Hand-over after my visit to a university's combat-robot team.

They want a new middleweight fighting robot for next season, with a vertical spinning disc as its weapon, that drives either way up. The students build it themselves, one a year, and repair it between fights. It is a middle-priced machine: they will pay for what survives a season, not for looks.

**Fighting**
- Class limit: 54.4 kg, ready to fight.
- Matches last three minutes. Count on six spin-ups of the disc in each.
- The disc stores at least 4.5 kJ and is back at speed within 6 s of a hit.
- It drives at 5 m/s or more and can turn on the spot.
- The arena floor has raised seams, so the disc must stay 30 mm clear of it, either way up.
- Many opponents are wedges that scrape the floor. The robot has to lift them to its disc, either way up.
- It will be thrown. If it lands on its side, it must get back on its wheels unaided.
- Their last robot logged shocks of 40 g at the electrics. Batteries and electrics must stay in place and live through that, in any direction.

**Event rules**
- If the radio is lost or the power is cut, drive and weapon lose power and the disc stands still within 60 s. A coasting disc must not keep anything else alive.
- The main switch is worked from outside with a hand tool, away from the disc's plane.
- A light shows that the power is on.
- Outside the arena the disc is locked mechanically.

**Fits with what they have**
- Transport crate, inside: 1,000 mm long, 700 mm wide, 600 mm high.
- Chargers for 25.6 V batteries, which are charged outside the robot.
- A 2.4 GHz radio set.

The designer's answer:

**What the fight asks**

The class limit governs everything, so each load case has to earn its mass. Three cases size the metal: a bite that stops the disc dead, a landing on one wheel, and 40 g on the electrics. I work from the disc outward.

**1. A large, slow disc with three teeth**

An opponent closing at 5 m/s moves 5 / (2,350/60 × 3) = 43 mm between teeth at 2,350 rpm. The teeth run from 172 to 238 mm radius, so they are 66 mm deep and can use all of that. A disc of 300 mm diameter at the same tip speed would turn 1.6 times faster and bite only 27 mm.

The disc is 12 mm wear steel of 450 HB, with three windows. Its inertia is that of a round plate of 197 mm mean radius less the windows: 0.22 − 0.05 = 0.17 kg·m². At 246 rad/s that stores ½ × 0.17 × 246² = 5.1 kJ.

**2. A bite goes into bearings, not into the motor**

Stopping the disc dead takes 0.17 × 246 / 0.238 = 176 N·s. Over an assumed 2 ms that is 88 kN, or 44 kN on each of two bearings. I choose spherical roller bearings 22205, rated 44 kN static, because they accept tilt when the frame flexes. A full bite takes all of their rating and can mark them. Larger ones cost mass I don't have.

The shaft is 28 mm in the hub and 25 mm in the bearings. The load acts 9 mm from the hub's end, so the journal sees 44,000 × 9 / 1,534 mm³ = 258 MPa, about a third of what quenched and tempered 42CrMo4 yields at, 750 MPa. Fatigue at its shoulder has yet to be worked out.

A toothed belt or chain would make the motor stop with the disc. Its rotor, about 0.0003 kg·m² at 492 rad/s, would then put some 74 N·m into a 12 mm shaft, over four times its stall torque. A V-belt slips instead. Pulleys of 180 and 90 mm pitch diameter give 2 : 1, and the motor slides on slots to tension the belt.

**3. Four small wheels, two of them always in the air**

Two large wheels reaching past both faces would be simplest. The body is 504 mm deep at its front, so they would need about 560 mm diameter. For the same push they would take 36 N·m each instead of 9.7.

Four 150 mm wheels do it: two low, two high, with the tail as third support. The robot leans back 23° on it. The disc's axis then stands 276 mm up, and the teeth clear the floor by 38 mm either way up.

One motor a side drives a jackshaft through 5 : 1 gears; two chains go on to the upper and lower axles.
- Speed: 720 rpm × π × 0.150 m = 5.7 m/s.
- Turning on the spot drags the tail. With about 142 N on it and a friction of 0.4, that takes 8 N·m a wheel. The drive gives 6.8 N·m running and 9.7 at its 35 A limit, so pivots must be short. At full speed the disc's gyroscopic moment also lifts a wheel above 54.1 × 9.81 × 0.18 / (0.17 × 246) = 2.3 rad/s, so the turn rate must be limited at the radio.
- The current limit is there for a reason. With the centre of mass an estimated 177 mm behind the lower axles and 209 mm up, about 17 N·m a wheel in reverse tips the disc into the floor. At the start of a spin-up the disc's own 31 N·m press the nose down too, which leaves (54.1 × 9.81 × 0.177 − 31) / 0.209 × 0.075 / 2 = 11.3 N·m a wheel. A limit of 55 A would allow 15.6. I set 35 A for driving and, since friction helps the brakes, 28 A for braking, which is about 10 N·m.
- If a limit is set wrongly, the motor's full 120 A gives 34 N·m at the wheel after losses. Its own 7.7 N·m put 602 N on the pinion's teeth, which then see 602 / (10 × 1.5 × 0.30) = 134 MPa, and a chain pulls 1.5 kN.

The 20 mm axles are hardened to 34 HRC. At 16 kN on mid-tread the outer journal sees 16,000 × 42.5 / 785 = 866 MPa, about its limit. That is 30 g on one wheel; if a throw gives more, which has to be worked out, the axles must be thicker.

**4. Two plates carry the fight, plastic keeps it out**

Two 8 mm aluminium supports run from the disc's bearings to the tail. With 6 mm outer walls they form two towers, which hold axles, chains and gears. Posts with spigots in bored seats keep the bearing seats in line.

Decks, flanks and nose are closed with 5 mm polycarbonate. It weighs 6.0 kg/m² against 8.1 for 3 mm aluminium, gives under a blow, and lets the radio through. The tail drags on the floor, so it is steel.

**5. Flanks with a ridge**

Upright flat sides would be a stable place to lie. Each flank is therefore two facets that meet in a ridge at mid-height. This helps but doesn't settle it: the robot can still rest on one tyre and the ridge.

**6. Forks that fall by their own weight**

Fixed prongs would dig in at the floor's seams. Two hinged steel straps lie on the floor instead, each ground to a 0.5 mm edge. Dogs in the hinge let them rise 105° and drop 15°. They are on one face only; there is no mass for a second pair until the disc is made lighter.

**7. Power that fails to a stop**

- Two 4.6 Ah lithium iron phosphate packs in parallel give 9.2 Ah. Three minutes at 130 A take 6.5 Ah; with six spin-ups I estimate 7.3.
- The worst surge is 366 + 2 × 35 = 436 A, against 480 A for 10 s, as long as neither pack takes over 55 % of it; to be measured.
- A two-pole switch in the left flank, worked by a hex key, feeds drive and weapon separately.
- If both packs cut out while it is closed, a coasting disc would feed the drive's side through it. A diode in the weapon's plus lead blocks that. It sits ahead of the contactor, so that the brake still works. At the start each of its two halves carries 183 of its 200 A if they share evenly; if measurement shows otherwise, it needs a larger module. It takes about 1 V, which at 80 A makes 14 kJ of heat in three minutes; the right support under it warms by 14 / (2.6 × 0.9) = 6 K.
- The signal board drops the weapon's contactor when the radio is lost, and the receiver's failsafe stops the drive. The contactor then lays the motor on a 0.47 ohm resistor. With some 0.04 ohm in the motor itself, the time constant is 0.17 × 0.51 / 0.092² = 10 s. Friction does the rest, so I expect a standstill in about 25 s.
- Ten lamps on that board show power through the clear flank, five for each pole of the switch. All on the drive's pole, they would stay dark with only the weapon live. The weapon's five are fed ahead of the diode, so a coasting disc can't light them.
- A 10 mm ball lock pin through the right support and the pulley holds the disc.
- No lead crosses a moving joint. Grommets line the round cable holes in the supports.

**Making one robot**

No tooling pays at one a year.
- Plates: laser cut; bearing and post seats bored afterwards, each plate's in one set-up.
- Rails, guards, brackets: laser cut and bent from 5052, which bends without cracking. The guards' screw holes are oversize, since welding pulls the frames about; the rails' are drilled after welding.
- Polycarbonate: routed, with large holes for its growth in heat.
- Disc: laser cut, preheated and welded to its hub, then the hub is bored true.
- Shafts: turned, keyways milled, seats ground.
- Gears: hobbed, case hardened, bore ground.
- Bought: motors, packs, controllers, switchgear, bearings, chains, sprockets, belt, tyres, screws.

**Putting it together**

1. Fit bearings, angles and liners to both supports, and the battery box to the left one.
2. Add slot posts and bulkhead, then the disc with shaft and pulley. Loop the endless belt on before the right support closes the slot.
3. Fit the weapon motor, contactor, brake resistor and diode, then build the towers.
4. Fit wheels, tower covers with forks, and the welded side frames.
5. Fit drive motors, board, wiring, flanks, tail and decks.
6. With the lock pin in, drop in the packs; close lid and hatch.

The packs come out after nine screws. A wheel needs its side frame off. A disc change means taking the right half off, which is slow.

**Check against the brief**

- 54.4 kg: estimated 54.1 kg as drawn, which leaves only 0.3 kg for the righting arms; to be weighed with them.
- Crate: met. 878 mm long, 900 with a fork level; 621 wide; 514 high.
- 4.5 kJ: not shown. The disc holds 5.1 kJ at 2,350 rpm only if the motor draws no more than (24.6 − 246 × 0.092) / 0.07 = 28 A there. At the 80 A counted for the match it would hold 207 rad/s, or 3.6 kJ. The draw has to be measured; above 49 A the motor needs a larger pulley. The diode's 1 V costs 100 rpm of the 2,450 that the motor would reach without it.
- Back at speed in 6 s: with 25.6 V / 366 A = 0.07 ohm, the time constant is 0.17 × 0.07 / 0.092² = 1.4 s. Behind the diode the disc tops out at 24.6 / 0.092 = 267 rad/s. Reaching 246 takes 2.5 time constants, 3.6 s, plus friction and belt slip; to be tested.
- Three minutes, six spin-ups: 7.3 of 9.2 Ah by estimate; to be tested.
- 5 m/s: met, 5.7 m/s. Turning on the spot: short turns only, with 9.7 N·m a wheel for the 8 needed, and below 2.3 rad/s at full disc speed; to be tested.
- 30 mm floor clearance: met, 38 mm either way up, as long as the tail stays down. By the sum in section 3 the current limits see to that; to be tested in full reverse during a spin-up.
- Lifting low opponents: to be tested upright, missed upside down. Both towers need forks at the top too. With the metal plates behind them they weigh 0.76 kg, which must come out of the disc. If it holds 2,350 rpm, it can spare 5.1 − 4.5 = 0.6 kJ, or some 0.9 kg at 150 mm radius, where its windows end. Whether the narrower rim then bears a full bite has to be worked out.
- Righting from its side: missed. I expect the wheels to free it about half the time. It needs a powered arm in each flank, and only 0.3 kg are left for the two. Question to the team: what may that cost in mass and money?
- 40 g: the battery lid reaches 224 MPa of about 276; the other mountings are to be tested.
- Stop within 60 s: about 25 s expected for the disc; this and the drive's failsafe are to be tested. So is a coast-down without the belt, where the brake can't act.
- Switch and lock: met. The switch sits about 250 mm from the disc's plane; a motor started by mistake puts 31 / 0.072 = 430 N on a pin that bears some 21 kN in single shear.
- Separate weapon supply: met. A coasting disc feeds nothing else: the open switch parts it from the drive's side, and with the switch closed the diode does.
- Light: met. Either pole alone lights five lamps.
- 25.6 V packs charged outside, 2.4 GHz radio: met.
- Price: not costed.

Weak spots that stay open: disc bearings marked by a full bite, and outer wheel bearings marked by a hard landing. Both are carried as spares. Question to the team: is there time between fights to take the right half off for a disc bearing? If not, larger ones must find their mass. A full bite may also bend a window corner of an outer wall, so that window must shrink. The current limits rest on an estimated centre of mass. If full reverse in the first second of a spin-up still lifts the tail, both must come down further, and a pivot needs 8 of the 9.7 N·m a wheel.

**Open points**

Not yet in the model that follows, and all needed before its release:
- the weapon motor's draw at full speed, and a larger pulley if it is above 49 A
- upper forks and a lighter disc
- the team's answer on righting, then the arms
- the team's answer on disc bearings
- smaller windows in the outer walls

design.py (build123d, millimetres) builds the pieces and their assembly, and ends with product, the parts list, where each made piece names the folder of its shop programs. Its other words: bodies: what moves as one, the first standing still; joins: how the copies of a body hold; joints: a tree, each at 0 in the pose drawn; stops: copies that meet at the end of a range; couples: gears, screws, belts and cables; rolls: how it runs on the floor; cables: drawn only; order: each copy with the way it comes from, and how far; show: about six seconds of the product at work; along: threaded on before the wire is fixed; beside: lies by the product; yearly: how many are made in a year; spec: the ratings, loads, sizes and flows of such a product; drives: what moves each axis. Part 1 of 3:

FILE: design.py
"""An invertible middleweight combat robot with a vertical disc.

Body axes: u runs from the disc's axis to the tail, y outward from the middle plane, w up from it.
Frame and armour are laid out for the upper left quarter and mirrored. The body leans back on its tail.
"""
import math
from collections import defaultdict

from build123d import *


def sin(a):
    return math.sin(math.radians(a))


def cos(a):
    return math.cos(math.radians(a))


def tan(a):
    return math.tan(math.radians(a))


def polar(r, a):
    return (r * cos(a), r * sin(a))


def both(spots):
    """These spots above the middle, and their twins below."""
    return [(u, up * w) for up in (1, -1) for u, w in spots]


# ---- Standard threads: pitch, clearance hole
PITCH = {3: 0.5, 4: 0.7, 5: 0.8, 6: 1, 8: 1.25, 12: 1.75}
CLEAR = {3: 3.4, 4: 4.5, 5: 5.5, 6: 6.6, 8: 9, 12: 13}
LOOSE = {4: 5.2, 5: 6.2, 6: 7.5}  # clearance holes in polycarbonate, which grows when warm, and in welded pieces
SINK = 2.24  # ISO 10642 head, in diameters
CLINCH = (6.4, 0.9, 8.7, 2)  # self-clinching nut M5: hole, shank, body, height
CIRCLIP = {10: (9.6, 1), 12: (11.5, 1), 25: (23.9, 1.2)}  # DIN 471, by shaft: groove, thickness
CLIP_PLAY, END_PLAY = 0.1, 0.5  # beside a circlip; in the stack between a shaft's two bearings
SLIP = 0.04  # play of a keyed hub, off the shaft
K6, R6 = 0.01, 0.03  # a journal is this much larger than its bearing's bore; a pressed shaft, than its hub's
SPIGOT_PLAY = 0.02  # of a post in its bored seat, off the post
LEAD = 0.5  # lead-in chamfer

# ---- Body: a wedge with a ridge along each flank
TOP, APEX = 252, 705  # the deck's outer face stands this high over the disc's axis, and meets the other deck's this far back
SLOPE = math.degrees(math.atan2(TOP, APEX))
RIDGE, LEAN, TAPER = 305, 26.5, 7.5  # a flank's half width at the front, its lean and its run-in
PANEL, COVER, SHEET = 5, 4, 3  # armour, tower covers, rails and brackets
SHEET_R = 4  # inside radius of the rails and brackets
TAIL_U, SKIN, SKIN_R, CHEEK = 553, 2, 3, 3  # the tail is an edge from flank to flank

# ---- Towers
SUPPORT_Y, SUPPORT_T, SUPPORT_END = 38, 8, 612
WALL_Y, WALL_T, WALL_END = 140, 6, 250
TOWER_IN, TOWER_OUT = SUPPORT_Y + SUPPORT_T, WALL_Y + WALL_T
TOWER_MID = (TOWER_IN + WALL_Y) / 2
SEAT, DISC_SEAT = 3, 6  # each bearing stands this deep in its plate, as the housing's pilot
HORN, SWEEP_MID, SWEEP_END, NOTCH_R = (-76, 16), (-26, 83), 146, 42  # the support's swept front edge
FRONT_T, FRONT_W, FRONT_NOTCH = 4, 163, (74, 49)
ANGLE, ANGLE_T, ANGLE_HOLE = 25, 6, 16  # stock angle, and its holes from the heel
CORNER_W, CORNER_PITCH, CORNER_LENGTH = 106.5, 21, 83
CORNER_FRONT = [CORNER_PITCH * k for k in (-1.5, -0.5, 0.5, 1.5)]
CORNER_SIDE = [CORNER_PITCH * k for k in (-1, 0, 1)]
CORNER_HOLES = both([(FRONT_T + ANGLE_HOLE, CORNER_W + w) for w in CORNER_SIDE])
COVER_W, COVER_LOW, COVER_HIGH = 147, 155, 229  # a tower cover's lower edge and its two rows of screws
COVER_SCREWS = [(TOWER_MID + y, COVER_LOW) for y in (-28, 0, 28)]
BRACKET_HOLES, BRACKET_WIDTH, BRACKET_LEGS, BRACKET_TOP = (-12, 12), 44, (20, 18), 9
CLEAT, CLEAT_LENGTH, CLEAT_S, CLEAT_HOLES = 16, 32, 25, (-8, 8)
TOWER_POSTS = both([(232, 125)])
SLOT_POSTS = both([(262, 94), (478, 52)])
POST_D, SLOT_POST_D, BOARD_POST_D = 16, 20, 10
POST_SEAT, SLOT_SEAT, SLOT_SPIGOT = 15, 14, 7  # the posts' spigots keep the plates' bearing seats in line
EDGE_SCREWS, EDGE_DEPTH = (205, 330, 455), 14  # along the deck, into the supports' edges
SKIN_SCREWS, SKIN_DEPTH = (603, 635), 12  # further along, through the tail's skin into the same edges
DECK_SLOT = 190  # the disc's slot, along the deck
HATCH_S, HATCH_Y, HATCH_GAP = (264, 482), 30, 1  # in the top deck, over the packs
BULKHEAD_U, BULKHEAD_W, BELT_NOTCH = 249, 155, (4, 62)  # it shuts the slot between the disc and the electrics
TAB, TAB_W, TAB_PLAY = 20, 124, 0.3  # the bulkhead's tabs in the supports
LINER_T, LINER_SCREWS = 1.5, both([(84, 52), (200, 51), (160, 172)])  # over the supports' windows

# ---- Weapon
DISC_T, DISC_TURN, TEETH = 12, 149, 3
TOOTH_TIP, TOOTH_LAND = 238, 1  # radius; degrees of flat at the point
TOOTH_BACK, TOOTH_ROOT, TOOTH_FACE = (198, 44), (172, 114), (204, 1)  # radius, degrees behind the tip
WINDOW_R, WINDOW_CORNERS, WINDOW_FROM, WINDOW_TO = (54, 145), (12, 8), 19, 117
BOLT_R, BOLT_TURN, LOBE_R = 56, (WINDOW_FROM + WINDOW_TO) / 2, 21
DISC_BOLTS = [polar(BOLT_R, BOLT_TURN + k * 360 / TEETH) for k in range(TEETH)]
DISC_BEARING = (25, 52, 18, 31.3, 44.2)  # spherical roller bearing 22205: bore, outside, width, inner ring, outer ring
DISC_BEARING_Y = TOWER_IN - DISC_SEAT
HUB_D, HUB_SEAT, HUB_PLAY, HUB_NOSE = 48, 42, 0.1, 6
HUB_LAND, HUB_RELIEF = 31, 1.5  # each end of the hub bears on a bearing's inner ring only, and stands back from its shield
BEAD_ROOM = 6  # in the pulley, for the weld between hub and disc
SHAFT_D, SHAFT_END = 28, 61.5
DRAW_THREAD = (8, 16)  # in each end of the shaft, for the bolt that draws a bearing on by its inner ring
DISC_CLIP_Y = DISC_BEARING_Y + DISC_BEARING[2]
HOUSING_T, HOUSING_BOLT, HOUSING_LOBE, HOUSING_WAIST, HOUSING_LIP = 15, 29, 16, 36, 46
HOUSING_BOLTS = both([(-HOUSING_BOLT, HOUSING_BOLT), (HOUSING_BOLT, HOUSING_BOLT)])
HOUSING_RECESS = (20, 6)  # round each nut: diameter, depth
BELT_H, BELT_PITCH_H = 8, 3.3  # V-belt, section A
PULLEY_D, MOTOR_PULLEY_D, PULLEY_T, GROOVE_DEPTH = 180, 90, 23, 12  # pitch diameters, 2 : 1
GROOVE_W, GROOVE_ANGLE = 11, {PULLEY_D: 38, MOTOR_PULLEY_D: 34}  # grooves to ISO 4183, section A: pitch width, angles
PULLEY_WINDOW, PULLEY_SPAN, PULLEY_CORNER = (45, 72), 32, 8
NUT_POCKET, NUT_FLOOR = 30, 8
LOCK_D, LOCK_GRIP, LOCK_HOLE, LOCK_R = 10, 40, 10.1, 72  # a ball lock pin through the right support and the pulley
SUPPORT_LOCK, PULLEY_LOCK = polar(LOCK_R, 257), polar(LOCK_R, BOLT_TURN + 99)
PULLEY_LOCK_HOLE, LOCK_RELIEF = 11, (13, 0.6)  # room for the nylon to swell; a recess in which the pin's balls open
BELT_Y = DISC_T / 2 + PULLEY_T / 2
MOTOR_U = 300
MOTOR_PULLEY_HUB, MOTOR_PULLEY_LENGTH, MOTOR_BORE = 30, 35, 12
MOUNT_T, MOUNT_SIZE, MOUNT_BOLTS, MOUNT_SLIDE = 6, (116, 140), both([(-36, 58), (36, 58)]), 20
MOTOR_D, MOTOR_PILOT, PILOT_L, MOTOR_PCD = 76, 30, 9, 54  # both motor sizes
MOTOR_BOLTS = [polar(MOTOR_PCD / 2, 45 + 90 * k) for k in range(4)]
WEAPON_MOTOR_LENGTH, DRIVE_MOTOR_LENGTH, LEAD_BACK, LEAD_W = 170, 102, 17, 16
MOTOR_OPENING = 102

# ---- Drive, one on each side
WHEEL_D, WHEEL_W, WHEEL_Y, TYRE_R = 150, 55, 152, 7
RIM_D, DISH_D, DISH_FLOOR_D, WEB_T = 104, 97, 87, 39
POCKET_D, POCKET_R, POCKETS = 25, 30, 6
HEX_AF, HEX_CORNERS, HEX_L, HEX_PLAY, HEX_R = 30, 32, 30, 0.1, 6  # the hub that drives a wheel, and its pocket
CHAIN_PITCH, CHAIN_LINKS, CHAIN_LEAN = 9.525, 60, 24  # 06B-1
SPROCKET_N, SPROCKET_T, SPROCKET_L, SET_SCREW_L = 15, 5.3, 25, 6
CHAIN_RUN, CHAIN_SLACK = (CHAIN_LINKS - SPROCKET_N) / 2, 0.1  # links in a run; the centres are this much closer, for 1.4 % of sag
CHAIN_C = CHAIN_RUN * CHAIN_PITCH - CHAIN_SLACK
AXLE_U, AXLE_W, AXLE_D = 54, CHAIN_C * cos(CHAIN_LEAN), 20
JACK_U = AXLE_U + CHAIN_C * sin(CHAIN_LEAN)
MODULE, GEAR_N, PINION_N, BACKLASH = 1.5, 85, 17, 0.08  # 5 : 1
GEAR_T, GEAR_HUB, GEAR_HOLE, GEAR_HOLE_R, PINION_T, PINION_BORE = 10, 32, 32, 38, 18, 10
ADAPTER, ADAPTER_BOLTS = (MOTOR_D, 104), both([(-28, 44), (28, 44)])  # a drive motor's plate
DRIVE_U = JACK_U - MODULE * (GEAR_N + PINION_N) / 2
AXLE_BEARING = (20, 42, 12, 27, 35)  # 6004
BLOCK_T, BLOCK_D, BLOCK_BOLT, BLOCK_EAR, BLOCK_LIP = 12, 52, 34, 17, 37
SPACER_D, SPACER_L = 26, 9
AXLE_IN, AXLE_OUT = TOWER_IN - SEAT, WALL_Y + SEAT  # the outer faces of a shaft's two bearings
SPROCKET_Y = AXLE_IN + AXLE_BEARING[2] + END_PLAY + SPACER_L
GEAR_Y = SPROCKET_Y + 2 * SPROCKET_L
COLLAR_END = AXLE_OUT - AXLE_BEARING[2]
PINION_Y = GEAR_Y + (GEAR_T - PINION_T) / 2
STUD_Y = WHEEL_Y + HEX_L - END_PLAY  # the axle's shoulder stays inside the hub, so that the nut clamps wheel, hub and bearing
STUD_D, STUD_END, STUD_THREAD, WHEEL_BORE = 12, 210, 22, 12.2
SHAFTS = [(AXLE_U, AXLE_W, 0), (AXLE_U, -AXLE_W, 0), (JACK_U, 0, 90)]  # place, and the turn of its housings
BLOCK_HOLES = [(u + end * BLOCK_BOLT * cos(a), w + end * BLOCK_BOLT * sin(a)) for u, w, a in SHAFTS for end in (-1, 1)]

# ---- Keys, DIN 6885 A: shaft, width, height, length, depth in the shaft
MOTOR_KEY, PINION_KEY = (MOTOR_BORE, 4, 4, 28, 2.5), (PINION_BORE, 3, 3, 16, 1.8)
AXLE_KEY, JACK_KEY, WHEEL_KEY = (AXLE_D, 6, 6, 20, 3.5), (AXLE_D, 6, 6, 63, 3.5), (AXLE_D, 6, 6, 25, 3.5)
KEY_EDGE, KEYWAY_R = {3: 0.2, 4: 0.2, 6: 0.3}, 0.5  # a key's chamfer, by width; the corners of a hardened keyway
AXLE_KEYS_Y = [SPROCKET_Y + SPROCKET_L * k for k in (0.5, 1.5)]
JACK_KEY_Y, WHEEL_KEY_Y = (SPROCKET_Y + COLLAR_END) / 2, (WHEEL_Y + STUD_Y - END_PLAY) / 2

# ---- Flanks: corners and screws as (u, w)
GUARD_U, GUARD_W, FOOT_W, FOOT_Y = -27, (113, 158), (108, 146), 113
BEAD_R, BEAD_RIPPLES = (2.4, 3), 11  # the weld between guard and rail; the frame's other beads are left off
GUSSET_U, GUSSET_EDGE = 12, [(0, 208), (-6, 180)]  # under the guard: where it ends on the rail; its hollow edge as (u, y)
RAIL_INNER, RAIL_NOTCH, RAIL_END = [(254, 98), (520, 0)], [(118, 152), (131, 168)], 640
WELL_U, WELL_W, WELL_GAP = 137, (128, 186), 2
FLANGE_U, FLANGE_LEG, FLANGE_HOLE = (150, 545), 22, 12
FLANGE_SCREWS = [170 + 89 * k for k in range(5)]
FLANK = [(0, 0.3), (TAIL_U - 3, 0.3), (TAIL_U - 3, 28), (272, 127), (0, 143)]
RAIL_ROW = [(22, 127), (250, 112), (524, 16)]  # the three cap screws; button heads stand between them
TAIL_SCREWS, CHEEK_END = [(575, 13), (618, 12)], 688
NOSE_Y, NOSE_W, NOSE_HOLES, NOSE_LENGTH, NOSE_FIXINGS = 136, 103, (-29, 0, 29), 96, (-14.5, 14.5)
JOINER_W, JOINER_LENGTH, JOINER_LEG, JOINER_HOLE = 52, 88, 19, 9
JOINER_FRONT, JOINER_SIDE = (-36, -12, 12, 36), (-30, 0, 30)

# ---- Forks
FORK_LENGTH, FORK_W, FORK_T, FORK_POINT, FORK_TIP, FORK_HEEL = 163, 25, 3, 10, 10, 2
FORK_HOLES, FORK_HOLE = (24, 80, 136), 7
FORK_BEVEL, FORK_LAND = 25, 0.5  # the tip's underside is ground, so that its top face runs down to the floor
DOG, DOG_L, FORK_UP = 120, 5, 105  # dogs between the knuckles stop a fork 20 degrees short of its dead point
DOG_TURN, FORK_DOWN = 210, 360 - 2 * DOG - FORK_UP  # the fixed dogs stand in front, so that the gap lies behind and below
KNUCKLE_D, KNUCKLE_BORE, KNUCKLE_L, KNUCKLE_GAP = 14, 6.5, 26, 0.5
LEAF_T, LEAF_UP, LEAF_DOWN, LEAF_NOTCH, LEAF_HOLES = 4, 45, 6, 12, [(-28, 21), (28, 21)]
RIB_L, RIB_H = 30, 7
PIN_L = 90  # a cap screw M6; the fork turns on its plain shank
HINGE_U, HINGE_W, HINGE_L = -COVER - LEAF_T - KNUCKLE_D / 2, -212, 3 * KNUCKLE_L + 2 * KNUCKLE_GAP

# ---- Electrics
PACK, PACK_U, PACK_PLAY, CELL = (137, 105, 52), 343, 0.5, 26  # sixteen 26650 cells and their protection board
PACK_MID = TOWER_IN + PACK_PLAY + PACK[1] / 2
PAD_T, PAD_NIP = 2, 0.25
STOP, STOP_T, STOP_RIM = (PACK[1] + 2 * PACK_PLAY, 2 * (PACK[2] + PAD_T - PAD_NIP)), 10, 20  # the battery box's end walls
STOP_U, STOP_HOLES, STOP_THREAD = PACK[0] / 2 + PACK_PLAY + STOP_T / 2, (-44, 44), 14
STRAP, STRAP_ROWS, STRAP_THREAD = (2 * STOP_U + 16, 58), (-20, 20), 11  # the box's floor, lid and outer side
STRAP_HOLES = [(end * STOP_U, y) for end in (-1, 1) for y in STRAP_ROWS]
SWITCH, SWITCH_AT, SWITCH_HOLES = (76, 48, 24), (146, 74), both([(-30, 16), (30, 16)])
KEY_HOLES, KEY_HOLE = both([(0, 7)]), 8  # one for each pole
SWITCH_PITCH, SWITCH_THREAD = 16, 14  # its three studs; the depth of its tapped holes
BOARD, BOARD_U, BOARD_HOLES, BOARD_POST = (66, 50, 1.6), 201, (-27, 27), 100
BUS, BUS_U, BUS_EARS, BUS_WINDOW, BUS_ROW, BUS_PITCH = (64, 48, 66), 458, (-33, 33), (60, 44), 12, 20
CONTROLLER, CONTROLLER_U, CONTROLLER_EARS = (54, 66, 38), 526, (-39, 39)
CONTACTOR, CONTACTOR_U, CONTACTOR_EARS = (46, 50, 68), 392, (-34, 34)
RESISTOR, RESISTOR_AT, RESISTOR_EARS = (28, 64, 24), (418, 64), (-38, 38)  # the weapon's brake
DIODE, DIODE_AT, DIODE_EARS, DIODE_POLES = (26, 36, 16), (400, -60), (-23, 23), (-14, 14)  # in the weapon's plus lead
RECEIVER, RECEIVER_U, RECEIVER_EARS = (42, 26, 14), 530, (-19, 19)
BOARD_PLUGS = {"supply": (18, 17), "coil": (0, 17), "receiver": (-20, 17)}  # on the board's back
PLUG_PITCH = {"supply": 3, "coil": 2.5, "receiver": 2.5}  # Micro-Fit 3.0 of three ways, JST XH of two and of three: no two alike
GROMMETS, GROMMET_D, EAR_T = [(444, -68), (578, 0)], 20, 3

# ---- Pose: the lower wheels and the tail's round tip stand on the floor
TIP_R = SKIN_R + SKIN
TIP_U = APEX - TIP_R / sin(SLOPE)
TILT = math.degrees(math.atan2(AXLE_W, TIP_U - AXLE_U) + math.asin((WHEEL_D / 2 - TIP_R) / math.hypot(AXLE_W, TIP_U - AXLE_U)))
BODY = Location((0, 0, TIP_R + TIP_U * sin(TILT)), (0, TILT, 0))
FORK_DROP, FORK_EDGE = KNUCKLE_D / 2 + FORK_T, KNUCKLE_D / 2 + FORK_LAND  # from the pin to the strap's underside, and to its edge
FORK_DIP = TILT + math.degrees(math.asin((BODY * Pos(HINGE_U, 0, HINGE_W)).position.Z / math.hypot(FORK_LENGTH, FORK_EDGE))
                               - math.atan2(FORK_EDGE, FORK_LENGTH))


# ---- Planes of the body
def roof(u, depth=PANEL):
    """The height at u of the plane that lies this deep under the deck's outer face."""
    return TOP - u * tan(SLOPE) - depth / cos(SLOPE)


DECK = Plane((0, 0, TOP), (cos(SLOPE), 0, -sin(SLOPE)), (sin(SLOPE), 0, cos(SLOPE)))
FACET = Plane((0, -RIDGE, 0), (cos(TAPER), sin(TAPER), 0), (tan(TAPER), -1, tan(LEAN)))  # the rail's outer face


def flank(u, w, out=0):
    """The point at u, w that lies this far outside the rail's face."""
    return Vector(u, -RIDGE + u * tan(TAPER) + w * tan(LEAN) + out / FACET.z_dir.Y, w)


def seen(plane, points):
    """Points as they lie in a plane's own x and y."""
    return [(p.X, p.Y) for p in (plane.to_local_coords(Vector(q)) for q in points)]


def on(plane, x, y, z=0):
    """The plane moved to that spot of its own."""
    return Plane(plane.from_local_coords((x, y, z)), plane.x_dir, plane.z_dir)


def over(plane):
    return Plane(plane.origin, plane.x_dir, -plane.z_dir)


def outward(u, y, w, turn=0):
    """At that place on the left, with z pointing away from the middle."""
    return Plane((u, -y, w), (cos(turn), 0, sin(turn)), (0, -1, 0))


def inward(u, y, w, turn=0):
    return over(outward(u, y, w, turn))


def forward(u, y, w):
    """At that place on the left, with x along y, y along w and z pointing ahead."""
    return Plane((u, -y, w), (0, -1, 0), (-1, 0, 0))


def legs(base, t, r, folds):
    """The planes of a bent sheet's legs. folds: (angle, flat length after it); the base leg ends at x = 0."""
    planes, length = [base], 0
    for angle, after in folds:
        last = on(planes[-1], length, 0)
        reach = r + t if angle > 0 else -r
        start = last.from_local_coords((reach * sin(angle), 0, reach * (1 - cos(angle))))
        planes.append(Plane(start, last.x_dir * cos(angle) + last.z_dir * sin(angle), last.z_dir * cos(angle) - last.x_dir * sin(angle)))
        length = after
    return planes


def crease(corner, first, second, t, r):
    """The base plane and angle of a sheet bent round a corner of the body; first, second: its faces' outward normals."""
    angle = first.get_angle(second)
    x = (second - first * second.dot(first)).normalized()
    return Plane(corner - x * (r + t) * tan(angle / 2), x, -first), angle


AHEAD = Vector(-1, 0, 0)
RAIL, RAIL_FOLD = crease(flank(0, roof(0)), FACET.z_dir, DECK.z_dir, SHEET, SHEET_R)
JOINER, JOINER_FOLD = crease(flank(0, JOINER_W), AHEAD, FACET.z_dir, SHEET, SHEET_R)
BRACKET, BRACKET_FOLD = crease(Vector(0, -TOWER_MID, roof(0)), AHEAD, DECK.z_dir, SHEET, SHEET_R)
TAIL, TAIL_FOLD = crease(Vector(APEX, 0, 0), DECK.z_dir, Vector(sin(SLOPE), 0, -cos(SLOPE)), SKIN, SKIN_R)
BEND = SHEET + SHEET_R
GUARD = Plane((0, BEND - TOWER_OUT - SHEET, 0), (0, -1, 0), AHEAD)
RAIL_FOLDS, JOINER_FOLDS = [(RAIL_FOLD, FLANGE_LEG)], [(JOINER_FOLD, JOINER_LEG)]
BRACKET_FOLDS = [(BRACKET_FOLD, BRACKET_LEGS[1])]
GUARD_FOLDS = [(90, -GUARD_U - 2 * BEND), (-90, 0)]
TAIL_FOLDS = [(TAIL_FOLD, (TAIL.origin.X - TAIL_U) / cos(SLOPE))]


def along_rail(u):
    """Where u lies along the rail's bend."""
    return (u - RAIL.origin.X) / RAIL.y_dir.X


def between(a, b, steps):
    return [(a[0] + (b[0] - a[0]) * k / steps, a[1] + (b[1] - a[1]) * k / steps) for k in range(1, steps)]


def on_flank(spots):
    return [flank(u, w) for u, w in spots]


RAIL_BUTTONS = between(*RAIL_ROW[:2], 4) + between(*RAIL_ROW[1:], 5)
FLANGE_HOLES = [(FLANGE_HOLE, along_rail(u)) for u in FLANGE_SCREWS]
JOINER_FRONT_HOLES, JOINER_SIDE_HOLES = [(-JOINER_HOLE, y) for y in JOINER_FRONT], [(JOINER_HOLE, y) for y in JOINER_SIDE]
BRACKET_FRONT_HOLES, BRACKET_TOP_HOLES = [(COVER_HIGH - BRACKET.origin.Z, y) for y in BRACKET_HOLES], [(BRACKET_TOP, 0)]
CLEAT_AT = on(DECK, CLEAT_S, -TOWER_IN - CLEAT / 2, -PANEL - CLEAT / 2)
CLEAT_SPOTS = [(p.X, p.Z) for p in (CLEAT_AT.from_local_coords((s, 0, 0)) for s in CLEAT_HOLES)]
DECK_M5 = seen(DECK, [*(legs(RAIL, SHEET, SHEET_R, RAIL_FOLDS)[1].from_local_coords(p) for p in FLANGE_HOLES),
                      legs(BRACKET, SHEET, SHEET_R, BRACKET_FOLDS)[1].from_local_coords(BRACKET_TOP_HOLES[0])])
DECK_CLEAT = (CLEAT_S, -TOWER_IN - CLEAT / 2)
DECK_M4, SKIN_M5 = ([(s, -SUPPORT_Y - SUPPORT_T / 2) for s in row] for row in (EDGE_SCREWS, SKIN_SCREWS))
JOINER_FLANK_HOLES = seen(FACET, [legs(JOINER, SHEET, SHEET_R, JOINER_FOLDS)[1].from_local_coords(p) for p in JOINER_SIDE_HOLES])
JOINER_NOSE_HOLES = seen(forward(0, 0, 0), [JOINER.from_local_coords(p) for p in JOINER_FRONT_HOLES])
NOSE_SCREWS = [(TOWER_OUT + ANGLE_HOLE, w) for w in NOSE_HOLES]
FRONT_ROWS = (TOWER_IN + ANGLE_HOLE, WALL_Y - ANGLE_HOLE)
FOOT_SCREWS = [(FRONT_ROWS[1], CORNER_W + w) for w in CORNER_FRONT[2:]]
SWITCH_XY = seen(FACET, on_flank([SWITCH_AT]))[0]
STOP_SCREWS = [(PACK_U + end * STOP_U, w) for end in (-1, 1) for w in STOP_HOLES]
LEAF_SCREWS = [(TOWER_MID + y, -HINGE_W - w) for y, w in LEAF_HOLES]


# ---- Features that many pieces share; each works in the builder that is open
def outline(points, corner=0, plane=Plane.XY):
    with BuildSketch(plane) as sketch:
        Polygon(*points, align=None)
        if corner:
            fillet(sketch.vertices(), corner)
    return sketch.sketch


def box(x0, x1, y0, y1):
    return [(x0, y0), (x1, y0), (x1, y1), (x0, y1)]


def holes(spots, d, plane=Plane.XY, reach=60):
    """Through holes, square to the plane."""
    with Locations(*[on(plane, x, y) for x, y in spots]):
        Cylinder(d / 2, 2 * reach, mode=Mode.SUBTRACT)


def turned(profile, mode=Mode.ADD, plane=Plane.XY):
    """A profile of (radius, z), revolved about the plane's z."""
    section = outline(profile, plane=Plane(plane.origin, plane.x_dir, -plane.y_dir))
    revolve(section, Axis(plane.origin, plane.z_dir), mode=mode)


def countersinks(spots, d):
    """For ISO 10642 heads, in the face z = 0."""
    for x, y in spots:
        turned([(0, 0), (SINK * d / 2, 0), (0, SINK * d / 2)], Mode.SUBTRACT, on(Plane.XY, x, y))
    holes(spots, CLEAR[d])


def drill_depth(d, depth):
    return depth + 3 * PITCH[d]


def tapped(plane, d, depth):
    """A blind tapped hole along the plane's z."""
    core, deep = round(d - PITCH[d], 1) / 2, drill_depth(d, depth)
    turned([(0, 0), (d / 2, 0), (d / 2, depth), (core, depth), (core, deep), (0, deep + core / tan(59))], Mode.SUBTRACT, plane)


def bend(leg, x, span, t, r, angle):
    """The bend that starts at x on a leg, over that span of y."""
    start = on(leg, x, 0)
    edge = outline(box(*span, 0, t), plane=Plane(start.origin, start.y_dir, start.x_dir))
    centre = start.from_local_coords((0, 0, r + t if angle > 0 else -r))
    revolve(edge, Axis(centre, start.y_dir * (-1 if angle > 0 else 1)), abs(angle))


def key_top(key):
    shaft, _, height, _, depth = key
    return shaft / 2 - depth + height + 0.3


def keyway(key, corner=0):
    """The broached slot of a hub, toward +x."""
    extrude(outline(box(0, key_top(key), -key[1] / 2, key[1] / 2), corner), 100, both=True, mode=Mode.SUBTRACT)


def key_floor(key, middle):
    """The floor of a key's seat on the +x side of a shaft, with x along the shaft."""
    return Plane(middle.from_local_coords((key[0] / 2 - key[4], 0, 0)), middle.z_dir, middle.x_dir)


def key_seat(key, z=0):
    with BuildSketch(key_floor(key, Plane.XY.offset(z))) as slot:
        SlotOverall(key[3], key[1])
    extrude(slot.sketch, key[2], mode=Mode.SUBTRACT)


def clip_groove(d, z, toward):
    """A circlip's groove, from the face at z that the clip holds."""
    floor, thick = CIRCLIP[d]
    turned(box(floor / 2, d / 2 + 1, *sorted((z, z + toward * (thick + CLIP_PLAY)))), Mode.SUBTRACT)


def hexagon(across, z0, z1, mode=Mode.ADD):
    with BuildSketch(Plane.XY.offset(z0)) as sketch:
        RegularPolygon(across / 2, 6, major_radius=False)
    extrude(sketch.sketch, z1 - z0, mode=mode)


def ring(bore, outside, z0, z1, lead=LEAD):
    """The section of a sleeve with all four edges broken."""
    a, b = bore / 2, outside / 2
    return [(a + lead, z0), (b - lead, z0), (b, z0 + lead), (b, z1 - lead), (b - lead, z1), (a + lead, z1), (a, z1 - lead), (a, z0 + lead)]


def bore(d, z0, z1, plane=Plane.XY):
    """With a lead-in at each end."""
    r = d / 2
    turned([(0, z0), (r + LEAD, z0), (r, z0 + LEAD), (r, z1 - LEAD), (r + LEAD, z1), (0, z1)], Mode.SUBTRACT, plane)


def seat(spot, d, lip, face, depth):
    """A seat in the face z = face, with its lead-in and the hole through its shoulder."""
    r = d / 2
    step = [(lip / 2, face - depth), (r, face - depth)] if lip < d else []
    turned([(0, -1), (lip / 2, -1), *step, (r, face - LEAD), (r + LEAD, face), (0, face)], Mode.SUBTRACT, on(Plane.XY, *spot))


def sector(r0, r1, a0, a1):
    with BuildSketch() as sketch:
        with BuildLine():
            ThreePointArc(polar(r1, a0), polar(r1, (a0 + a1) / 2), polar(r1, a1))
            Line(polar(r1, a1), polar(r0, a1))
            ThreePointArc(polar(r0, a1), polar(r0, (a0 + a1) / 2), polar(r0, a0))
            Line(polar(r0, a0), polar(r1, a0))
        make_face()
    return sketch.sketch


# ---- Weapon
def make_disc():
    step = 360 / TEETH
    with BuildSketch() as window:
        add(sector(*WINDOW_R, WINDOW_FROM, WINDOW_TO))
        with Locations(DISC_BOLTS[0]):
            Circle(LOBE_R, mode=Mode.SUBTRACT)
        for r, corner in zip(WINDOW_R, WINDOW_CORNERS):
            fillet([v for v in window.vertices() if abs(math.hypot(v.X, v.Y) - r) < 0.1], corner)
    with BuildPart() as disc:
        with BuildSketch() as plate:
            with BuildLine():
                for a in range(0, 360, int(step)):
                    tip, heel = polar(TOOTH_TIP, a), polar(TOOTH_TIP, a + TOOTH_LAND)
                    root = polar(TOOTH_ROOT[0], a + TOOTH_ROOT[1])
                    Line(tip, heel)
                    ThreePointArc(heel, polar(TOOTH_BACK[0], a + TOOTH_BACK[1]), root)
                    ThreePointArc(root, polar(TOOTH_FACE[0], a + step + TOOTH_FACE[1]), polar(TOOTH_TIP, a + step))
            make_face()
            fillet(plate.vertices().sort_by_distance((0, 0, 0))[:TEETH], 15)
            with PolarLocations(0, TEETH):
                add(window.sketch, mode=Mode.SUBTRACT)
        extrude(amount=DISC_T)
        holes(DISC_BOLTS, CLEAR[12])
        seat((0, 0), HUB_SEAT, HUB_SEAT, DISC_T, DISC_T / 2)
    return disc.part


def hub_profile():
    """From the right end: a land and the seat of pulley and disc, up to its shoulder; then the nose and the other land."""
    end, pilot, r = DISC_BEARING_Y, (HUB_SEAT - HUB_PLAY) / 2, HUB_D / 2
    face = end - HUB_RELIEF
    land = [(pilot, face - LEAD), (pilot - LEAD, face), (HUB_LAND / 2, face), (HUB_LAND / 2, end)]
    seats = [(x, -z) for x, z in land[::-1]] + [(pilot, DISC_T / 2), (r, DISC_T / 2)]
    nose = [(r, end - HUB_NOSE - LEAD), (r - LEAD, end - HUB_NOSE), (pilot, end - HUB_NOSE), *land]
    return seats, nose


def make_disc_hub():
    seats, nose = hub_profile()
    with BuildPart() as hub:
        turned(seats + nose + [(0, DISC_BEARING_Y), (0, -DISC_BEARING_Y)])
        bore(SHAFT_D, -DISC_BEARING_Y, DISC_BEARING_Y)
    return hub.part


def disc_shaft_half():
    """From the middle to one end: the hub's r6 seat, a shoulder, a k6 journal."""
    r, journal = (SHAFT_D + R6) / 2, (DISC_BEARING[0] + K6) / 2
    return [(r, DISC_BEARING_Y - LEAD), (r - LEAD, DISC_BEARING_Y), (journal, DISC_BEARING_Y),
            (journal, SHAFT_END - LEAD), (journal - LEAD, SHAFT_END)]


CENTRE_D, SMALL_CENTRE_D = 10, 4  # the centre holes in the shafts' ends


def between_centres(profile, d):
    start, end = profile[0][1], profile[-1][1]
    turned([(0, start + d / 2), (d / 2, start), *profile, (d / 2, end), (0, end - d / 2)])


def make_disc_shaft():
    half = disc_shaft_half()
    with BuildPart() as shaft:
        between_centres([(r, -z) for r, z in half[::-1]] + half, CENTRE_D)
        for end in (1, -1):
            tapped(Plane((0, 0, end * SHAFT_END), z_dir=(0, 0, -end)), *DRAW_THREAD)
            clip_groove(DISC_BEARING[0], end * DISC_CLIP_Y, end)
    return shaft.part


def vee(pitch_d):
    """The four corners of the groove for a V-belt of section A."""
    r, mid, slope = pitch_d / 2 + BELT_PITCH_H, PULLEY_T / 2, tan(GROOVE_ANGLE[pitch_d] / 2)
    top = GROOVE_W / 2 + BELT_PITCH_H * slope
    floor = top - GROOVE_DEPTH * slope
    return [(r, mid - top), (r - GROOVE_DEPTH, mid - floor), (r - GROOVE_DEPTH, mid + floor), (r, mid + top)]


def groove(pitch_d):
    """A pulley's rim, from z = 0 to its other face."""
    r = pitch_d / 2 + BELT_PITCH_H
    return [(r - LEAD, 0), (r, LEAD), *vee(pitch_d), (r, PULLEY_T - LEAD), (r - LEAD, PULLEY_T)]


def pulley_window():
    spoke = BOLT_TURN - 180 / TEETH
    with BuildSketch() as window:
        add(sector(*PULLEY_WINDOW, spoke - PULLEY_SPAN, spoke + PULLEY_SPAN))
        fillet(window.vertices(), PULLEY_CORNER)
    return window.sketch


def make_disc_pulley():
    """The face z = PULLEY_T lies on the disc; the nuts sit in pockets in the other."""
    with BuildPart() as pulley:
        turned([(0, 0), *groove(PULLEY_D), (0, PULLEY_T)])
        bore(HUB_SEAT, 0, PULLEY_T)
        turned([(0, PULLEY_T - BEAD_ROOM), (HUB_SEAT / 2, PULLEY_T - BEAD_ROOM), (HUB_SEAT / 2 + BEAD_ROOM, PULLEY_T), (0, PULLEY_T)],
               Mode.SUBTRACT)
        with BuildSketch():
            with PolarLocations(0, TEETH):
                add(pulley_window())
        extrude(amount=PULLEY_T, mode=Mode.SUBTRACT)
        holes(DISC_BOLTS, CLEAR[12])
        holes(DISC_BOLTS, NUT_POCKET, reach=PULLEY_T - NUT_FLOOR)
        r, (relief, deep) = PULLEY_LOCK_HOLE / 2, LOCK_RELIEF
        turned([(0, 0), (r + LEAD, 0), (r, LEAD), (r, PULLEY_T - deep), (relief / 2, PULLEY_T - deep), (relief / 2, PULLEY_T),
                (0, PULLEY_T)], Mode.SUBTRACT, on(Plane.XY, *PULLEY_LOCK))
    return pulley.part


def make_motor_pulley():
    hub, end = MOTOR_PULLEY_HUB / 2, MOTOR_PULLEY_LENGTH
    with BuildPart() as pulley:
        turned([(0, 0), *groove(MOTOR_PULLEY_D), (hub, PULLEY_T), (hub, end - LEAD), (hub - LEAD, end), (0, end)])
        bore(MOTOR_BORE, 0, end)
        keyway(MOTOR_KEY)
    return pulley.part


def make_disc_housing():
    """Four lobes round a bearing 22205; the face z = HOUSING_T lies on the support."""
    beyond = HOUSING_WAIST - HOUSING_BOLT
    scoop = (HOUSING_BOLT ** 2 + beyond ** 2 - HOUSING_LOBE ** 2) / (2 * (HOUSING_LOBE - beyond))
    lobe, centre = Vector(HOUSING_BOLT, HOUSING_BOLT), Vector(HOUSING_WAIST + scoop, 0)
    meet = lobe + (centre - lobe).normalized() * HOUSING_LOBE
    with BuildPart() as housing:
        with BuildSketch():
            with BuildLine():
                for a in range(0, 360, 90):
                    p = [Vector(*v).rotate(Axis.Z, a) for v in ((meet.X, -meet.Y), (HOUSING_WAIST, 0),
                            (meet.X, meet.Y), polar(lobe.length + HOUSING_LOBE, 45), (meet.Y, meet.X))]
                    ThreePointArc(*p[:3])
                    ThreePointArc(*p[2:])
            make_face()
        extrude(amount=HOUSING_T)
        seat((0, 0), DISC_BEARING[1], HOUSING_LIP, HOUSING_T, DISC_BEARING[2] - DISC_SEAT)
        holes(HOUSING_BOLTS, CLEAR[8])
        holes(HOUSING_BOLTS, HOUSING_RECESS[0], reach=HOUSING_RECESS[1])
    return housing.part


def make_motor_mount():
    """It slides on its slots to tension the belt."""
    with BuildPart() as mount:
        with BuildSketch():
            RectangleRounded(*MOUNT_SIZE, 10)
            with Locations(*MOUNT_BOLTS):
                SlotCenterToCenter(MOUNT_SLIDE, CLEAR[8], mode=Mode.SUBTRACT)
        extrude(amount=MOUNT_T)
        holes([(0, 0)], MOTOR_PILOT + 0.2)
        countersinks(MOTOR_BOLTS, 6)
    return mount.part


# ---- Towers
SUPPORT_WINDOWS = [[(u, up * w) for u, w in ((78, 60), (212, 60), (212, 146), (112, 178), (78, 150))]
                   for up in (1, -1)] + [box(176, 226, -42, 42)]
LEFT_WINDOWS = [[(u, up * w) for u, w in ((288, 16), (398, 16), (398, 82), (288, 118))] for up in (1, -1)]
RIGHT_WINDOWS = [[(u, up * w) for u, w in ((282, 80), (380, 80), (380, 90), (282, 122))] for up in (1, -1)]


TAB_SLOTS, TAB_SLOT = both([(BULKHEAD_U + SHEET / 2, TAB_W)]), (TAB + SHEET + TAB_PLAY, SHEET + TAB_PLAY)


def sided(spots, side):
    """Spots (u, w) in a support's own x and y; the right one lies the other way up."""
    return [(u, side * w) for u, w in spots]


def support_taps(side):
    """Tapped holes for what each support carries, by thread"""
    taps = {4: [(CONTROLLER_U, w) for w in CONTROLLER_EARS] + LINER_SCREWS}
    if side > 0:
        taps[4] += [(BUS_U, w) for w in BUS_EARS]
        return taps | {3: [(RECEIVER_U, w) for w in RECEIVER_EARS]}
    for (u, w), ears in ((RESISTOR_AT, RESISTOR_EARS), (DIODE_AT, DIODE_EARS)):
        taps[4] += sided([(u + ear, w) for ear in ears], side)
    return taps | {5: [(CONTACTOR_U, w) for w in CONTACTOR_EARS], 8: [(MOTOR_U + u, w) for u, w in MOUNT_BOLTS]}


def support_holes(side):
    """Clearance holes for M6."""
    return BLOCK_HOLES + CORNER_HOLES + TOWER_POSTS + (STOP_SCREWS if side > 0 else [])


def edge_holes():
    """Where the screws of decks and tail enter a support's edges: a plane with z pointing in, the thread, its depth."""
    rows = ((EDGE_SCREWS, PANEL, 4, EDGE_DEPTH), (SKIN_SCREWS, SKIN, 5, SKIN_DEPTH))
    spots = [(DECK.from_local_coords((s, 0, -under)), *thread) for row, under, *thread in rows for s in row]
    return [(Plane((p.X, up * p.Z, SUPPORT_T / 2), (0, 0, 1), (-sin(SLOPE), -up * cos(SLOPE), 0)), *thread)
            for up in (1, -1) for p, *thread in spots]


def support(side):
    """An inner wall, from the disc's bearing to the tail's skin; the face z = 0 looks into the disc's slot."""
    notch = (-math.sqrt(NOTCH_R ** 2 - HORN[1] ** 2), HORN[1])
    edge = [(0, SWEEP_END), (0, roof(0)), (TAIL_U, roof(TAIL_U)), (TAIL_U + 2, roof(TAIL_U + 2, SKIN)),
            (SUPPORT_END, roof(SUPPORT_END, SKIN)), (SUPPORT_END, 0)]
    with BuildPart() as plate:
        with BuildSketch():
            with BuildLine():
                for up in (1, -1):
                    Polyline(*[(u, up * w) for u, w in edge])
                    ThreePointArc((0, up * SWEEP_END), (SWEEP_MID[0], up * SWEEP_MID[1]), (HORN[0], up * (HORN[1] + 2)))
                    Polyline(*[(u, up * w) for u, w in ((HORN[0], HORN[1] + 2), HORN, notch)])
                ThreePointArc(notch, (-NOTCH_R, 0), (notch[0], -notch[1]))
            make_face()
            for points in SUPPORT_WINDOWS + (LEFT_WINDOWS if side > 0 else []):
                add(outline(points, 12), mode=Mode.SUBTRACT)
            with Locations((BUS_U, 0)):
                RectangleRounded(*BUS_WINDOW, 5, mode=Mode.SUBTRACT)
            with Locations(*TAB_SLOTS):
                SlotOverall(*TAB_SLOT, rotation=90, mode=Mode.SUBTRACT)
            if side < 0:
                with Locations((MOTOR_U, 0)):
                    SlotCenterToCenter(MOUNT_SLIDE / 2, MOTOR_OPENING, mode=Mode.SUBTRACT)
                for points in RIGHT_WINDOWS:
                    add(outline(points, 4), mode=Mode.SUBTRACT)
        extrude(amount=SUPPORT_T)
        seat((0, 0), DISC_BEARING[1], HOUSING_LIP, SUPPORT_T, DISC_SEAT)
        for u, w, _ in SHAFTS:
            seat((u, w), AXLE_BEARING[1], BLOCK_LIP, SUPPORT_T, SEAT)
        for spot in TOWER_POSTS:
            seat(spot, POST_SEAT, CLEAR[6], SUPPORT_T, SEAT)
        for spot in SLOT_POSTS:
            bore(SLOT_SEAT, 0, SUPPORT_T, on(Plane.XY, *spot))
        if side < 0:
            seat(sided([SUPPORT_LOCK], side)[0], LOCK_HOLE, LOCK_HOLE, SUPPORT_T, SEAT)
        countersinks(HOUSING_BOLTS, 8)
        countersinks(both(CLEAT_SPOTS), 5)
        holes(support_holes(side), CLEAR[6])
        holes(sided(GROMMETS, side), GROMMET_D)
        for d, spots in support_taps(side).items():
            holes(spots, d)
        for hole in edge_holes():
            tapped(*hole)
    return plate.part


def make_left_support():
    return support(1)


def make_right_support():
    return support(-1)


LINER = [(234, 50), (222, 160), (112, 194), (70, 160), (70, 45), (166, 45)]


def make_liner():
    """It keeps what the teeth throw off out of the chains and gears."""
    with BuildPart() as liner:
        extrude(outline(LINER + [(u, -w) for u, w in LINER[::-1]], 4), LINER_T)
        holes(LINER_SCREWS, LOOSE[4])
    return liner.part


def make_bulkhead():
    """x runs to the left. The front slot posts back it, and the motor's pulley fills the belt's notch."""
    edge, reach = SUPPORT_Y - TAB_PLAY / 2, TOWER_IN - 1
    with BuildPart() as bulkhead:
        with BuildSketch():
            Rectangle(2 * edge, 2 * BULKHEAD_W)
            with Locations(*both([(0, TAB_W)])):
                Rectangle(2 * reach, TAB)
            add(outline(box(-TOWER_IN, -BELT_NOTCH[0], -BELT_NOTCH[1], BELT_NOTCH[1]), 6), mode=Mode.SUBTRACT)
        extrude(amount=SHEET)
    return bulkhead.part


WALL_WINDOW = [(108, 82), (212, 82), (212, 148), (130, 176), (108, 160)]
WALL_SLOTS, WALL_SLOT, WALL_SLOT_TURN = [(58, 62 + 23 * k) for k in range(3)], (36, 9), 25
PERFORATION = [(174 + 13.5 * i, 16 * j + 8 * (i % 2)) for i in range(6) for j in range(-4, 5 - i % 2) if j or i not in (0, 4)]
PERFORATION_D = 8
WALL_NOSE_TAPS = [(ANGLE_HOLE, w) for w in NOSE_FIXINGS]
WALL_MOTOR_TAPS = [(DRIVE_U + u, w) for u, w in ADAPTER_BOLTS]
WALL_POST_HOLES = [(BOARD_U + u, 0) for u in BOARD_HOLES]


def make_outer_wall():
    """The face z = WALL_T looks into the tower."""
    with BuildPart() as wall:
        with BuildSketch():
            Polygon((0, -roof(0)), (WALL_END, -roof(WALL_END)), (WALL_END, roof(WALL_END)), (0, roof(0)), align=None)
            for up in (1, -1):
                add(outline([(u, up * w) for u, w in WALL_WINDOW], 12), mode=Mode.SUBTRACT)
                with Locations(*[(u, up * w) for u, w in WALL_SLOTS]):
                    SlotOverall(*WALL_SLOT, rotation=-up * WALL_SLOT_TURN, mode=Mode.SUBTRACT)
            with Locations(*PERFORATION):
                Circle(PERFORATION_D / 2, mode=Mode.SUBTRACT)
        extrude(amount=WALL_T)
        for u, w, _ in SHAFTS:
            seat((u, w), AXLE_BEARING[1], BLOCK_LIP, WALL_T, SEAT)
        for spot in TOWER_POSTS:
            seat(spot, POST_SEAT, CLEAR[6], WALL_T, SEAT)
        holes([(DRIVE_U, 0)], MOTOR_PILOT)
        holes(BLOCK_HOLES + CORNER_HOLES, CLEAR[6])
        holes(WALL_POST_HOLES, CLEAR[4])
        holes(WALL_NOSE_TAPS + WALL_MOTOR_TAPS, 6)
    return wall.part


VENT_PITCH, VENT, VENT_Y = 18, (12, 6), 107
SLANT_VENT, SLANT_Y, SLANT_W, SLANT_TURN = (20, 4), 92, 68, 35
FRONT_HOLES = both([(y, CORNER_W + w) for y in FRONT_ROWS for w in CORNER_FRONT])


def make_front_plate():
    with BuildPart() as plate:
        with BuildSketch():
            add(outline(box(TOWER_IN, WALL_Y, -FRONT_W, FRONT_W)))
            add(outline(box(0, FRONT_NOTCH[0], -FRONT_NOTCH[1], FRONT_NOTCH[1]), 2), mode=Mode.SUBTRACT)
            with Locations((VENT_Y, 0)):
                with GridLocations(0, VENT_PITCH, 1, 6):
                    RectangleRounded(*VENT, 1, mode=Mode.SUBTRACT)
            for up in (1, -1):
                with Locations(*[(SLANT_Y, up * (SLANT_W + VENT_PITCH * k)) for k in range(4)]):
                    SlotOverall(*SLANT_VENT, rotation=-up * SLANT_TURN, mode=Mode.SUBTRACT)
        extrude(amount=FRONT_T)
        holes(FRONT_HOLES, CLEAR[6])
        holes(both(COVER_SCREWS), CLINCH[0])
    return plate.part


def angle(length, flat, flat_d, upright, upright_d):
    """Stock angle along y, its heel on the axis; holes in the leg that lies on z = 0 and in the one that stands on x = 0."""
    with BuildPart() as bar:
        with BuildSketch(Plane.XZ):
            Polygon((0, 0), (ANGLE, 0), (ANGLE, ANGLE_T), (ANGLE_T, ANGLE_T), (ANGLE_T, ANGLE), (0, ANGLE), align=None)
        extrude(amount=length / 2, both=True)
        holes([(ANGLE_HOLE, y) for y in flat], flat_d)
        holes([(y, ANGLE_HOLE) for y in upright], upright_d, Plane.YZ)
    return bar.part


def make_corner_angle():
    return angle(CORNER_LENGTH, CORNER_SIDE, 6, CORNER_FRONT, 6)


def make_nose_angle():
    return angle(NOSE_LENGTH, NOSE_FIXINGS, CLEAR[6], NOSE_HOLES, 5)


def make_cleat():
    with BuildPart() as cleat:
        Box(CLEAT_LENGTH, CLEAT, CLEAT)
        holes([(0, 0)], 5)
        holes([(s, 0) for s in CLEAT_HOLES], 5, Plane.XZ)
    return cleat.part


# Diameter, length, thread, its depth, and the diameter and length of a spigot at each end
TOWER_POST = (POST_D, WALL_Y - TOWER_IN + 2 * SEAT, 6, 18, (POST_SEAT - SPIGOT_PLAY, SEAT + 1))
SLOT_POST = (SLOT_POST_D, 2 * (SUPPORT_Y + SLOT_SPIGOT), 8, 24, (SLOT_SEAT - SPIGOT_PLAY, SLOT_SPIGOT))
BOARD_PILLAR = (BOARD_POST_D, BOARD_POST, 4, 12)

def post(d, length, thread, depth, spigot=None):
    r = (spigot[0] if spigot else d) / 2
    half = [(0, 0), (r - LEAD, 0), (r, LEAD)] + ([(r, spigot[1]), (d / 2, spigot[1])] if spigot else [])
    with BuildPart() as bar:
        turned(half + [(x, length - z) for x, z in half[::-1]])
        tapped(Plane.XY, thread, depth)
        tapped(over(Plane.XY.offset(length)), thread, depth)
    return bar.part


def make_tower_post():
    return post(*TOWER_POST)


def make_slot_post():
    return post(*SLOT_POST)


def make_board_post():
    return post(*BOARD_PILLAR)


def tower_cover(more_holes):
    with BuildPart() as cover:
        extrude(outline(box(SUPPORT_Y, TOWER_OUT - 1, COVER_W, TOP - 1), 2), COVER)
        holes(COVER_SCREWS + [(TOWER_MID + y, COVER_HIGH) for y in BRACKET_HOLES], LOOSE[5])
        if more_holes:
            holes(more_holes, CLEAR[6])
    return cover.part


def make_tower_window():
    return tower_cover([])


def make_tower_plate():
    return tower_cover(LEAF_SCREWS)


def bracket(width, first, folds, first_holes, second_holes):
    """An angle bent from sheet, with holes for clinch nuts."""
    (fold, second), span = folds[0], (-width / 2, width / 2)
    leg = legs(Plane.XY, SHEET, SHEET_R, folds)[1]
    with BuildPart() as bent:
        extrude(outline(box(-first, 0, *span)), SHEET)
        bend(Plane.XY, 0, span, SHEET, SHEET_R, fold)
        extrude(outline(box(0, second, *span), plane=leg), SHEET)
        holes(first_holes, CLINCH[0], reach=SHEET + 1)
        holes(second_holes, CLINCH[0], leg, SHEET + 1)
    return bent.part


def make_cover_bracket():
    return bracket(BRACKET_WIDTH, BRACKET_LEGS[0], BRACKET_FOLDS, BRACKET_FRONT_HOLES, BRACKET_TOP_HOLES)


def make_corner_bracket():
    return bracket(JOINER_LENGTH, JOINER_LEG, JOINER_FOLDS, JOINER_FRONT_HOLES, JOINER_SIDE_HOLES)


# ---- Drive
def make_bearing_block():
    """Two ears round a bearing 6004; the face z = BLOCK_T lies on the wall."""
    slant = math.degrees(math.acos((BLOCK_D - BLOCK_EAR) / 2 / BLOCK_BOLT))
    (x0, y0), (x1, y1) = polar(BLOCK_D / 2, slant), polar(BLOCK_EAR / 2, slant)
    ears = [(-BLOCK_BOLT, 0), (BLOCK_BOLT, 0)]
    with BuildPart() as block:
        with BuildSketch():
            with BuildLine():
                for s in (1, -1):
                    ThreePointArc((-x0, s * y0), (0, s * BLOCK_D / 2), (x0, s * y0))
                    ThreePointArc((s * (BLOCK_BOLT + x1), y1), (s * (BLOCK_BOLT + BLOCK_EAR / 2), 0), (s * (BLOCK_BOLT + x1), -y1))
                    Line((s * x0, y0), (s * (BLOCK_BOLT + x1), y1))
                    Line((s * x0, -y0), (s * (BLOCK_BOLT + x1), -y1))
            make_face()
        extrude(amount=BLOCK_T)
        seat((0, 0), AXLE_BEARING[1], BLOCK_LIP, BLOCK_T, AXLE_BEARING[2] - SEAT)
        holes(ears, 6)
    return block.part


def make_motor_adapter():
    """It lets a drive motor come off from outside; the motor's own pilot reaches through it into the wall."""
    with BuildPart() as adapter:
        with BuildSketch():
            RectangleRounded(*ADAPTER, 10)
        extrude(amount=MOUNT_T)
        holes([(0, 0)], MOTOR_PILOT + 0.4)
        holes(ADAPTER_BOLTS, CLEAR[6])
        countersinks(MOTOR_BOLTS, 6)
    return adapter.part


# Radii: k6 under the locating bearing, j5 under the floating one, a slip fit under the keyed hubs
JOURNAL, FLOATING, KEYED = (AXLE_D + K6) / 2, AXLE_D / 2, (AXLE_D - SLIP) / 2
INNER_JOURNAL = AXLE_IN + AXLE_BEARING[2]  # where the inner bearing ends


def axle_profile():
    """From the inner end: a journal and the sprocket's seat up to the collar; a journal and the wheel's seat; the stud."""
    collar, r = SPACER_D / 2, STUD_D / 2
    inner = [(FLOATING - LEAD, AXLE_IN), (FLOATING, AXLE_IN + LEAD), (FLOATING, INNER_JOURNAL), (KEYED, INNER_JOURNAL + 1),
             (KEYED, GEAR_Y), (collar, GEAR_Y)]
    outer = [(collar, COLLAR_END), (JOURNAL, COLLAR_END), (JOURNAL, AXLE_OUT - 1), (KEYED, AXLE_OUT),
             (KEYED, STUD_Y - LEAD), (KEYED - LEAD, STUD_Y)]
    return inner, outer, [(r, STUD_Y), (r, STUD_END - 1.2), (r - 1.2, STUD_END)]


def make_axle():
    with BuildPart() as axle:
        between_centres(sum(axle_profile(), []), SMALL_CENTRE_D)
        for y in AXLE_KEYS_Y:
            key_seat(AXLE_KEY, y)
        key_seat(WHEEL_KEY, WHEEL_KEY_Y)
    return axle.part


def jackshaft_profile():
    """From the inner end: a journal up to the collar; the long seat of sprockets and gear, and the other journal."""
    collar = SPACER_D / 2
    return ([(JOURNAL - LEAD, AXLE_IN), (JOURNAL, AXLE_IN + LEAD), (JOURNAL, INNER_JOURNAL), (collar, INNER_JOURNAL)],
            [(collar, SPROCKET_Y), (KEYED, SPROCKET_Y), (KEYED, COLLAR_END - 1), (FLOATING, COLLAR_END),
             (FLOATING, AXLE_OUT - LEAD), (FLOATING - LEAD, AXLE_OUT)])


def make_jackshaft():
    with BuildPart() as shaft:
        between_centres(sum(jackshaft_profile(), []), SMALL_CENTRE_D)
        key_seat(JACK_KEY, JACK_KEY_Y)
    return shaft.part


SPACER_BORE, SPACER_EDGE = 20.2, 0.3


def spacer(length):
    with BuildPart() as sleeve:
        turned(ring(SPACER_BORE, SPACER_D, 0, length, SPACER_EDGE))
    return sleeve.part


def make_short_spacer():
    return spacer(SPACER_L)


def make_long_spacer():
    return spacer(SPROCKET_L)


def gear_outline(teeth):
    """Involute teeth of 20 degrees, one of them on +x."""
    pitch = MODULE * teeth / 2
    base, root, tip = pitch * cos(20), pitch - 1.25 * MODULE, pitch + MODULE

    def involute(r):
        a = math.acos(min(base / r, 1))
        return math.degrees(math.tan(a) - a)

    def half(r):
        return 90 / teeth - math.degrees(BACKLASH / 2 / pitch) + involute(pitch) - involute(r)

    low = max(base, root)
    with BuildSketch() as sketch:
        with BuildLine():
            arcs = []
            for k in range(teeth):
                a = 360 * k / teeth
                for s in (-1, 1):
                    arcs.append(Edge.make_three_point_arc(*[polar(r, a + s * half(r)) for r in (low, (low + tip) / 2, tip)]))
                    if low > root:
                        arcs.append(Edge.make_line(polar(root, a + s * half(low)), polar(low, a + s * half(low))))
                arcs.append(Edge.make_three_point_arc(polar(tip, a - half(tip)), polar(tip, a), polar(tip, a + half(tip))))
                arcs.append(Edge.make_three_point_arc(polar(root, a + half(low)),
                                                      polar(root, a + 180 / teeth), polar(root, a + 360 / teeth - half(low))))
            add(arcs)
        make_face()
    return sketch.sketch


GEAR_HOLES = [polar(GEAR_HOLE_R, 30 + 60 * k) for k in range(6)]
GEAR_LENGTH, GEAR_ROOT = COLLAR_END - END_PLAY - GEAR_Y, 2


def make_gear():
    with BuildPart() as gear:
        extrude(gear_outline(GEAR_N), GEAR_T)
        Cylinder(GEAR_HUB / 2, GEAR_LENGTH, align=(Align.CENTER, Align.CENTER, Align.MIN))
        fillet(gear.faces().sort_by(SortBy.AREA)[-2].inner_wires().edges(), GEAR_ROOT)
        bore(AXLE_D, 0, GEAR_LENGTH)
        keyway(JACK_KEY, KEYWAY_R)
        holes(GEAR_HOLES, GEAR_HOLE)
    return gear.part


def make_pinion():
    with BuildPart() as pinion:
        extrude(gear_outline(PINION_N), PINION_T)
        bore(PINION_BORE, 0, PINION_T)
        keyway(PINION_KEY, KEYWAY_R)
    return pinion.part


WHEEL_POCKETS = [polar(POCKET_R, (k + 0.5) * 360 / POCKETS) for k in range(POCKETS)]


def wheel_dish():
    """From the rim's outer face down to the bore."""
    return [(DISH_D / 2, WHEEL_W), (DISH_FLOOR_D / 2, WEB_T), (WHEEL_BORE / 2 + LEAD, WEB_T), (WHEEL_BORE / 2, WEB_T - LEAD)]


def hex_pocket():
    with BuildSketch() as pocket:
        RegularPolygon((HEX_AF + HEX_PLAY) / 2, 6, major_radius=False)
        fillet(pocket.vertices(), HEX_R)
    return pocket.sketch


def make_wheel_centre():
    r = RIM_D / 2
    rim = [(r - LEAD, 0), (r, LEAD), (r, WHEEL_W - LEAD), (r - LEAD, WHEEL_W)]
    with BuildPart() as centre:
        turned(rim + wheel_dish() + [(WHEEL_BORE / 2, 0)])
        holes(WHEEL_POCKETS, POCKET_D)
        extrude(hex_pocket(), HEX_L, mode=Mode.SUBTRACT)
    return centre.part


HEX_EDGE = 0.9


def make_wheel_hub():
    """Hexagon bar with its corners turned off; it takes the key's load, which nylon would not bear."""
    with BuildPart() as hub:
        Cylinder(HEX_CORNERS / 2, HEX_L)
        chamfer(hub.edges().filter_by(GeomType.CIRCLE), HEX_EDGE)
        hexagon(HEX_AF, -HEX_L / 2, HEX_L / 2, Mode.INTERSECT)
        bore(AXLE_D, -HEX_L / 2, HEX_L / 2)
        keyway(WHEEL_KEY)
    return hub.part
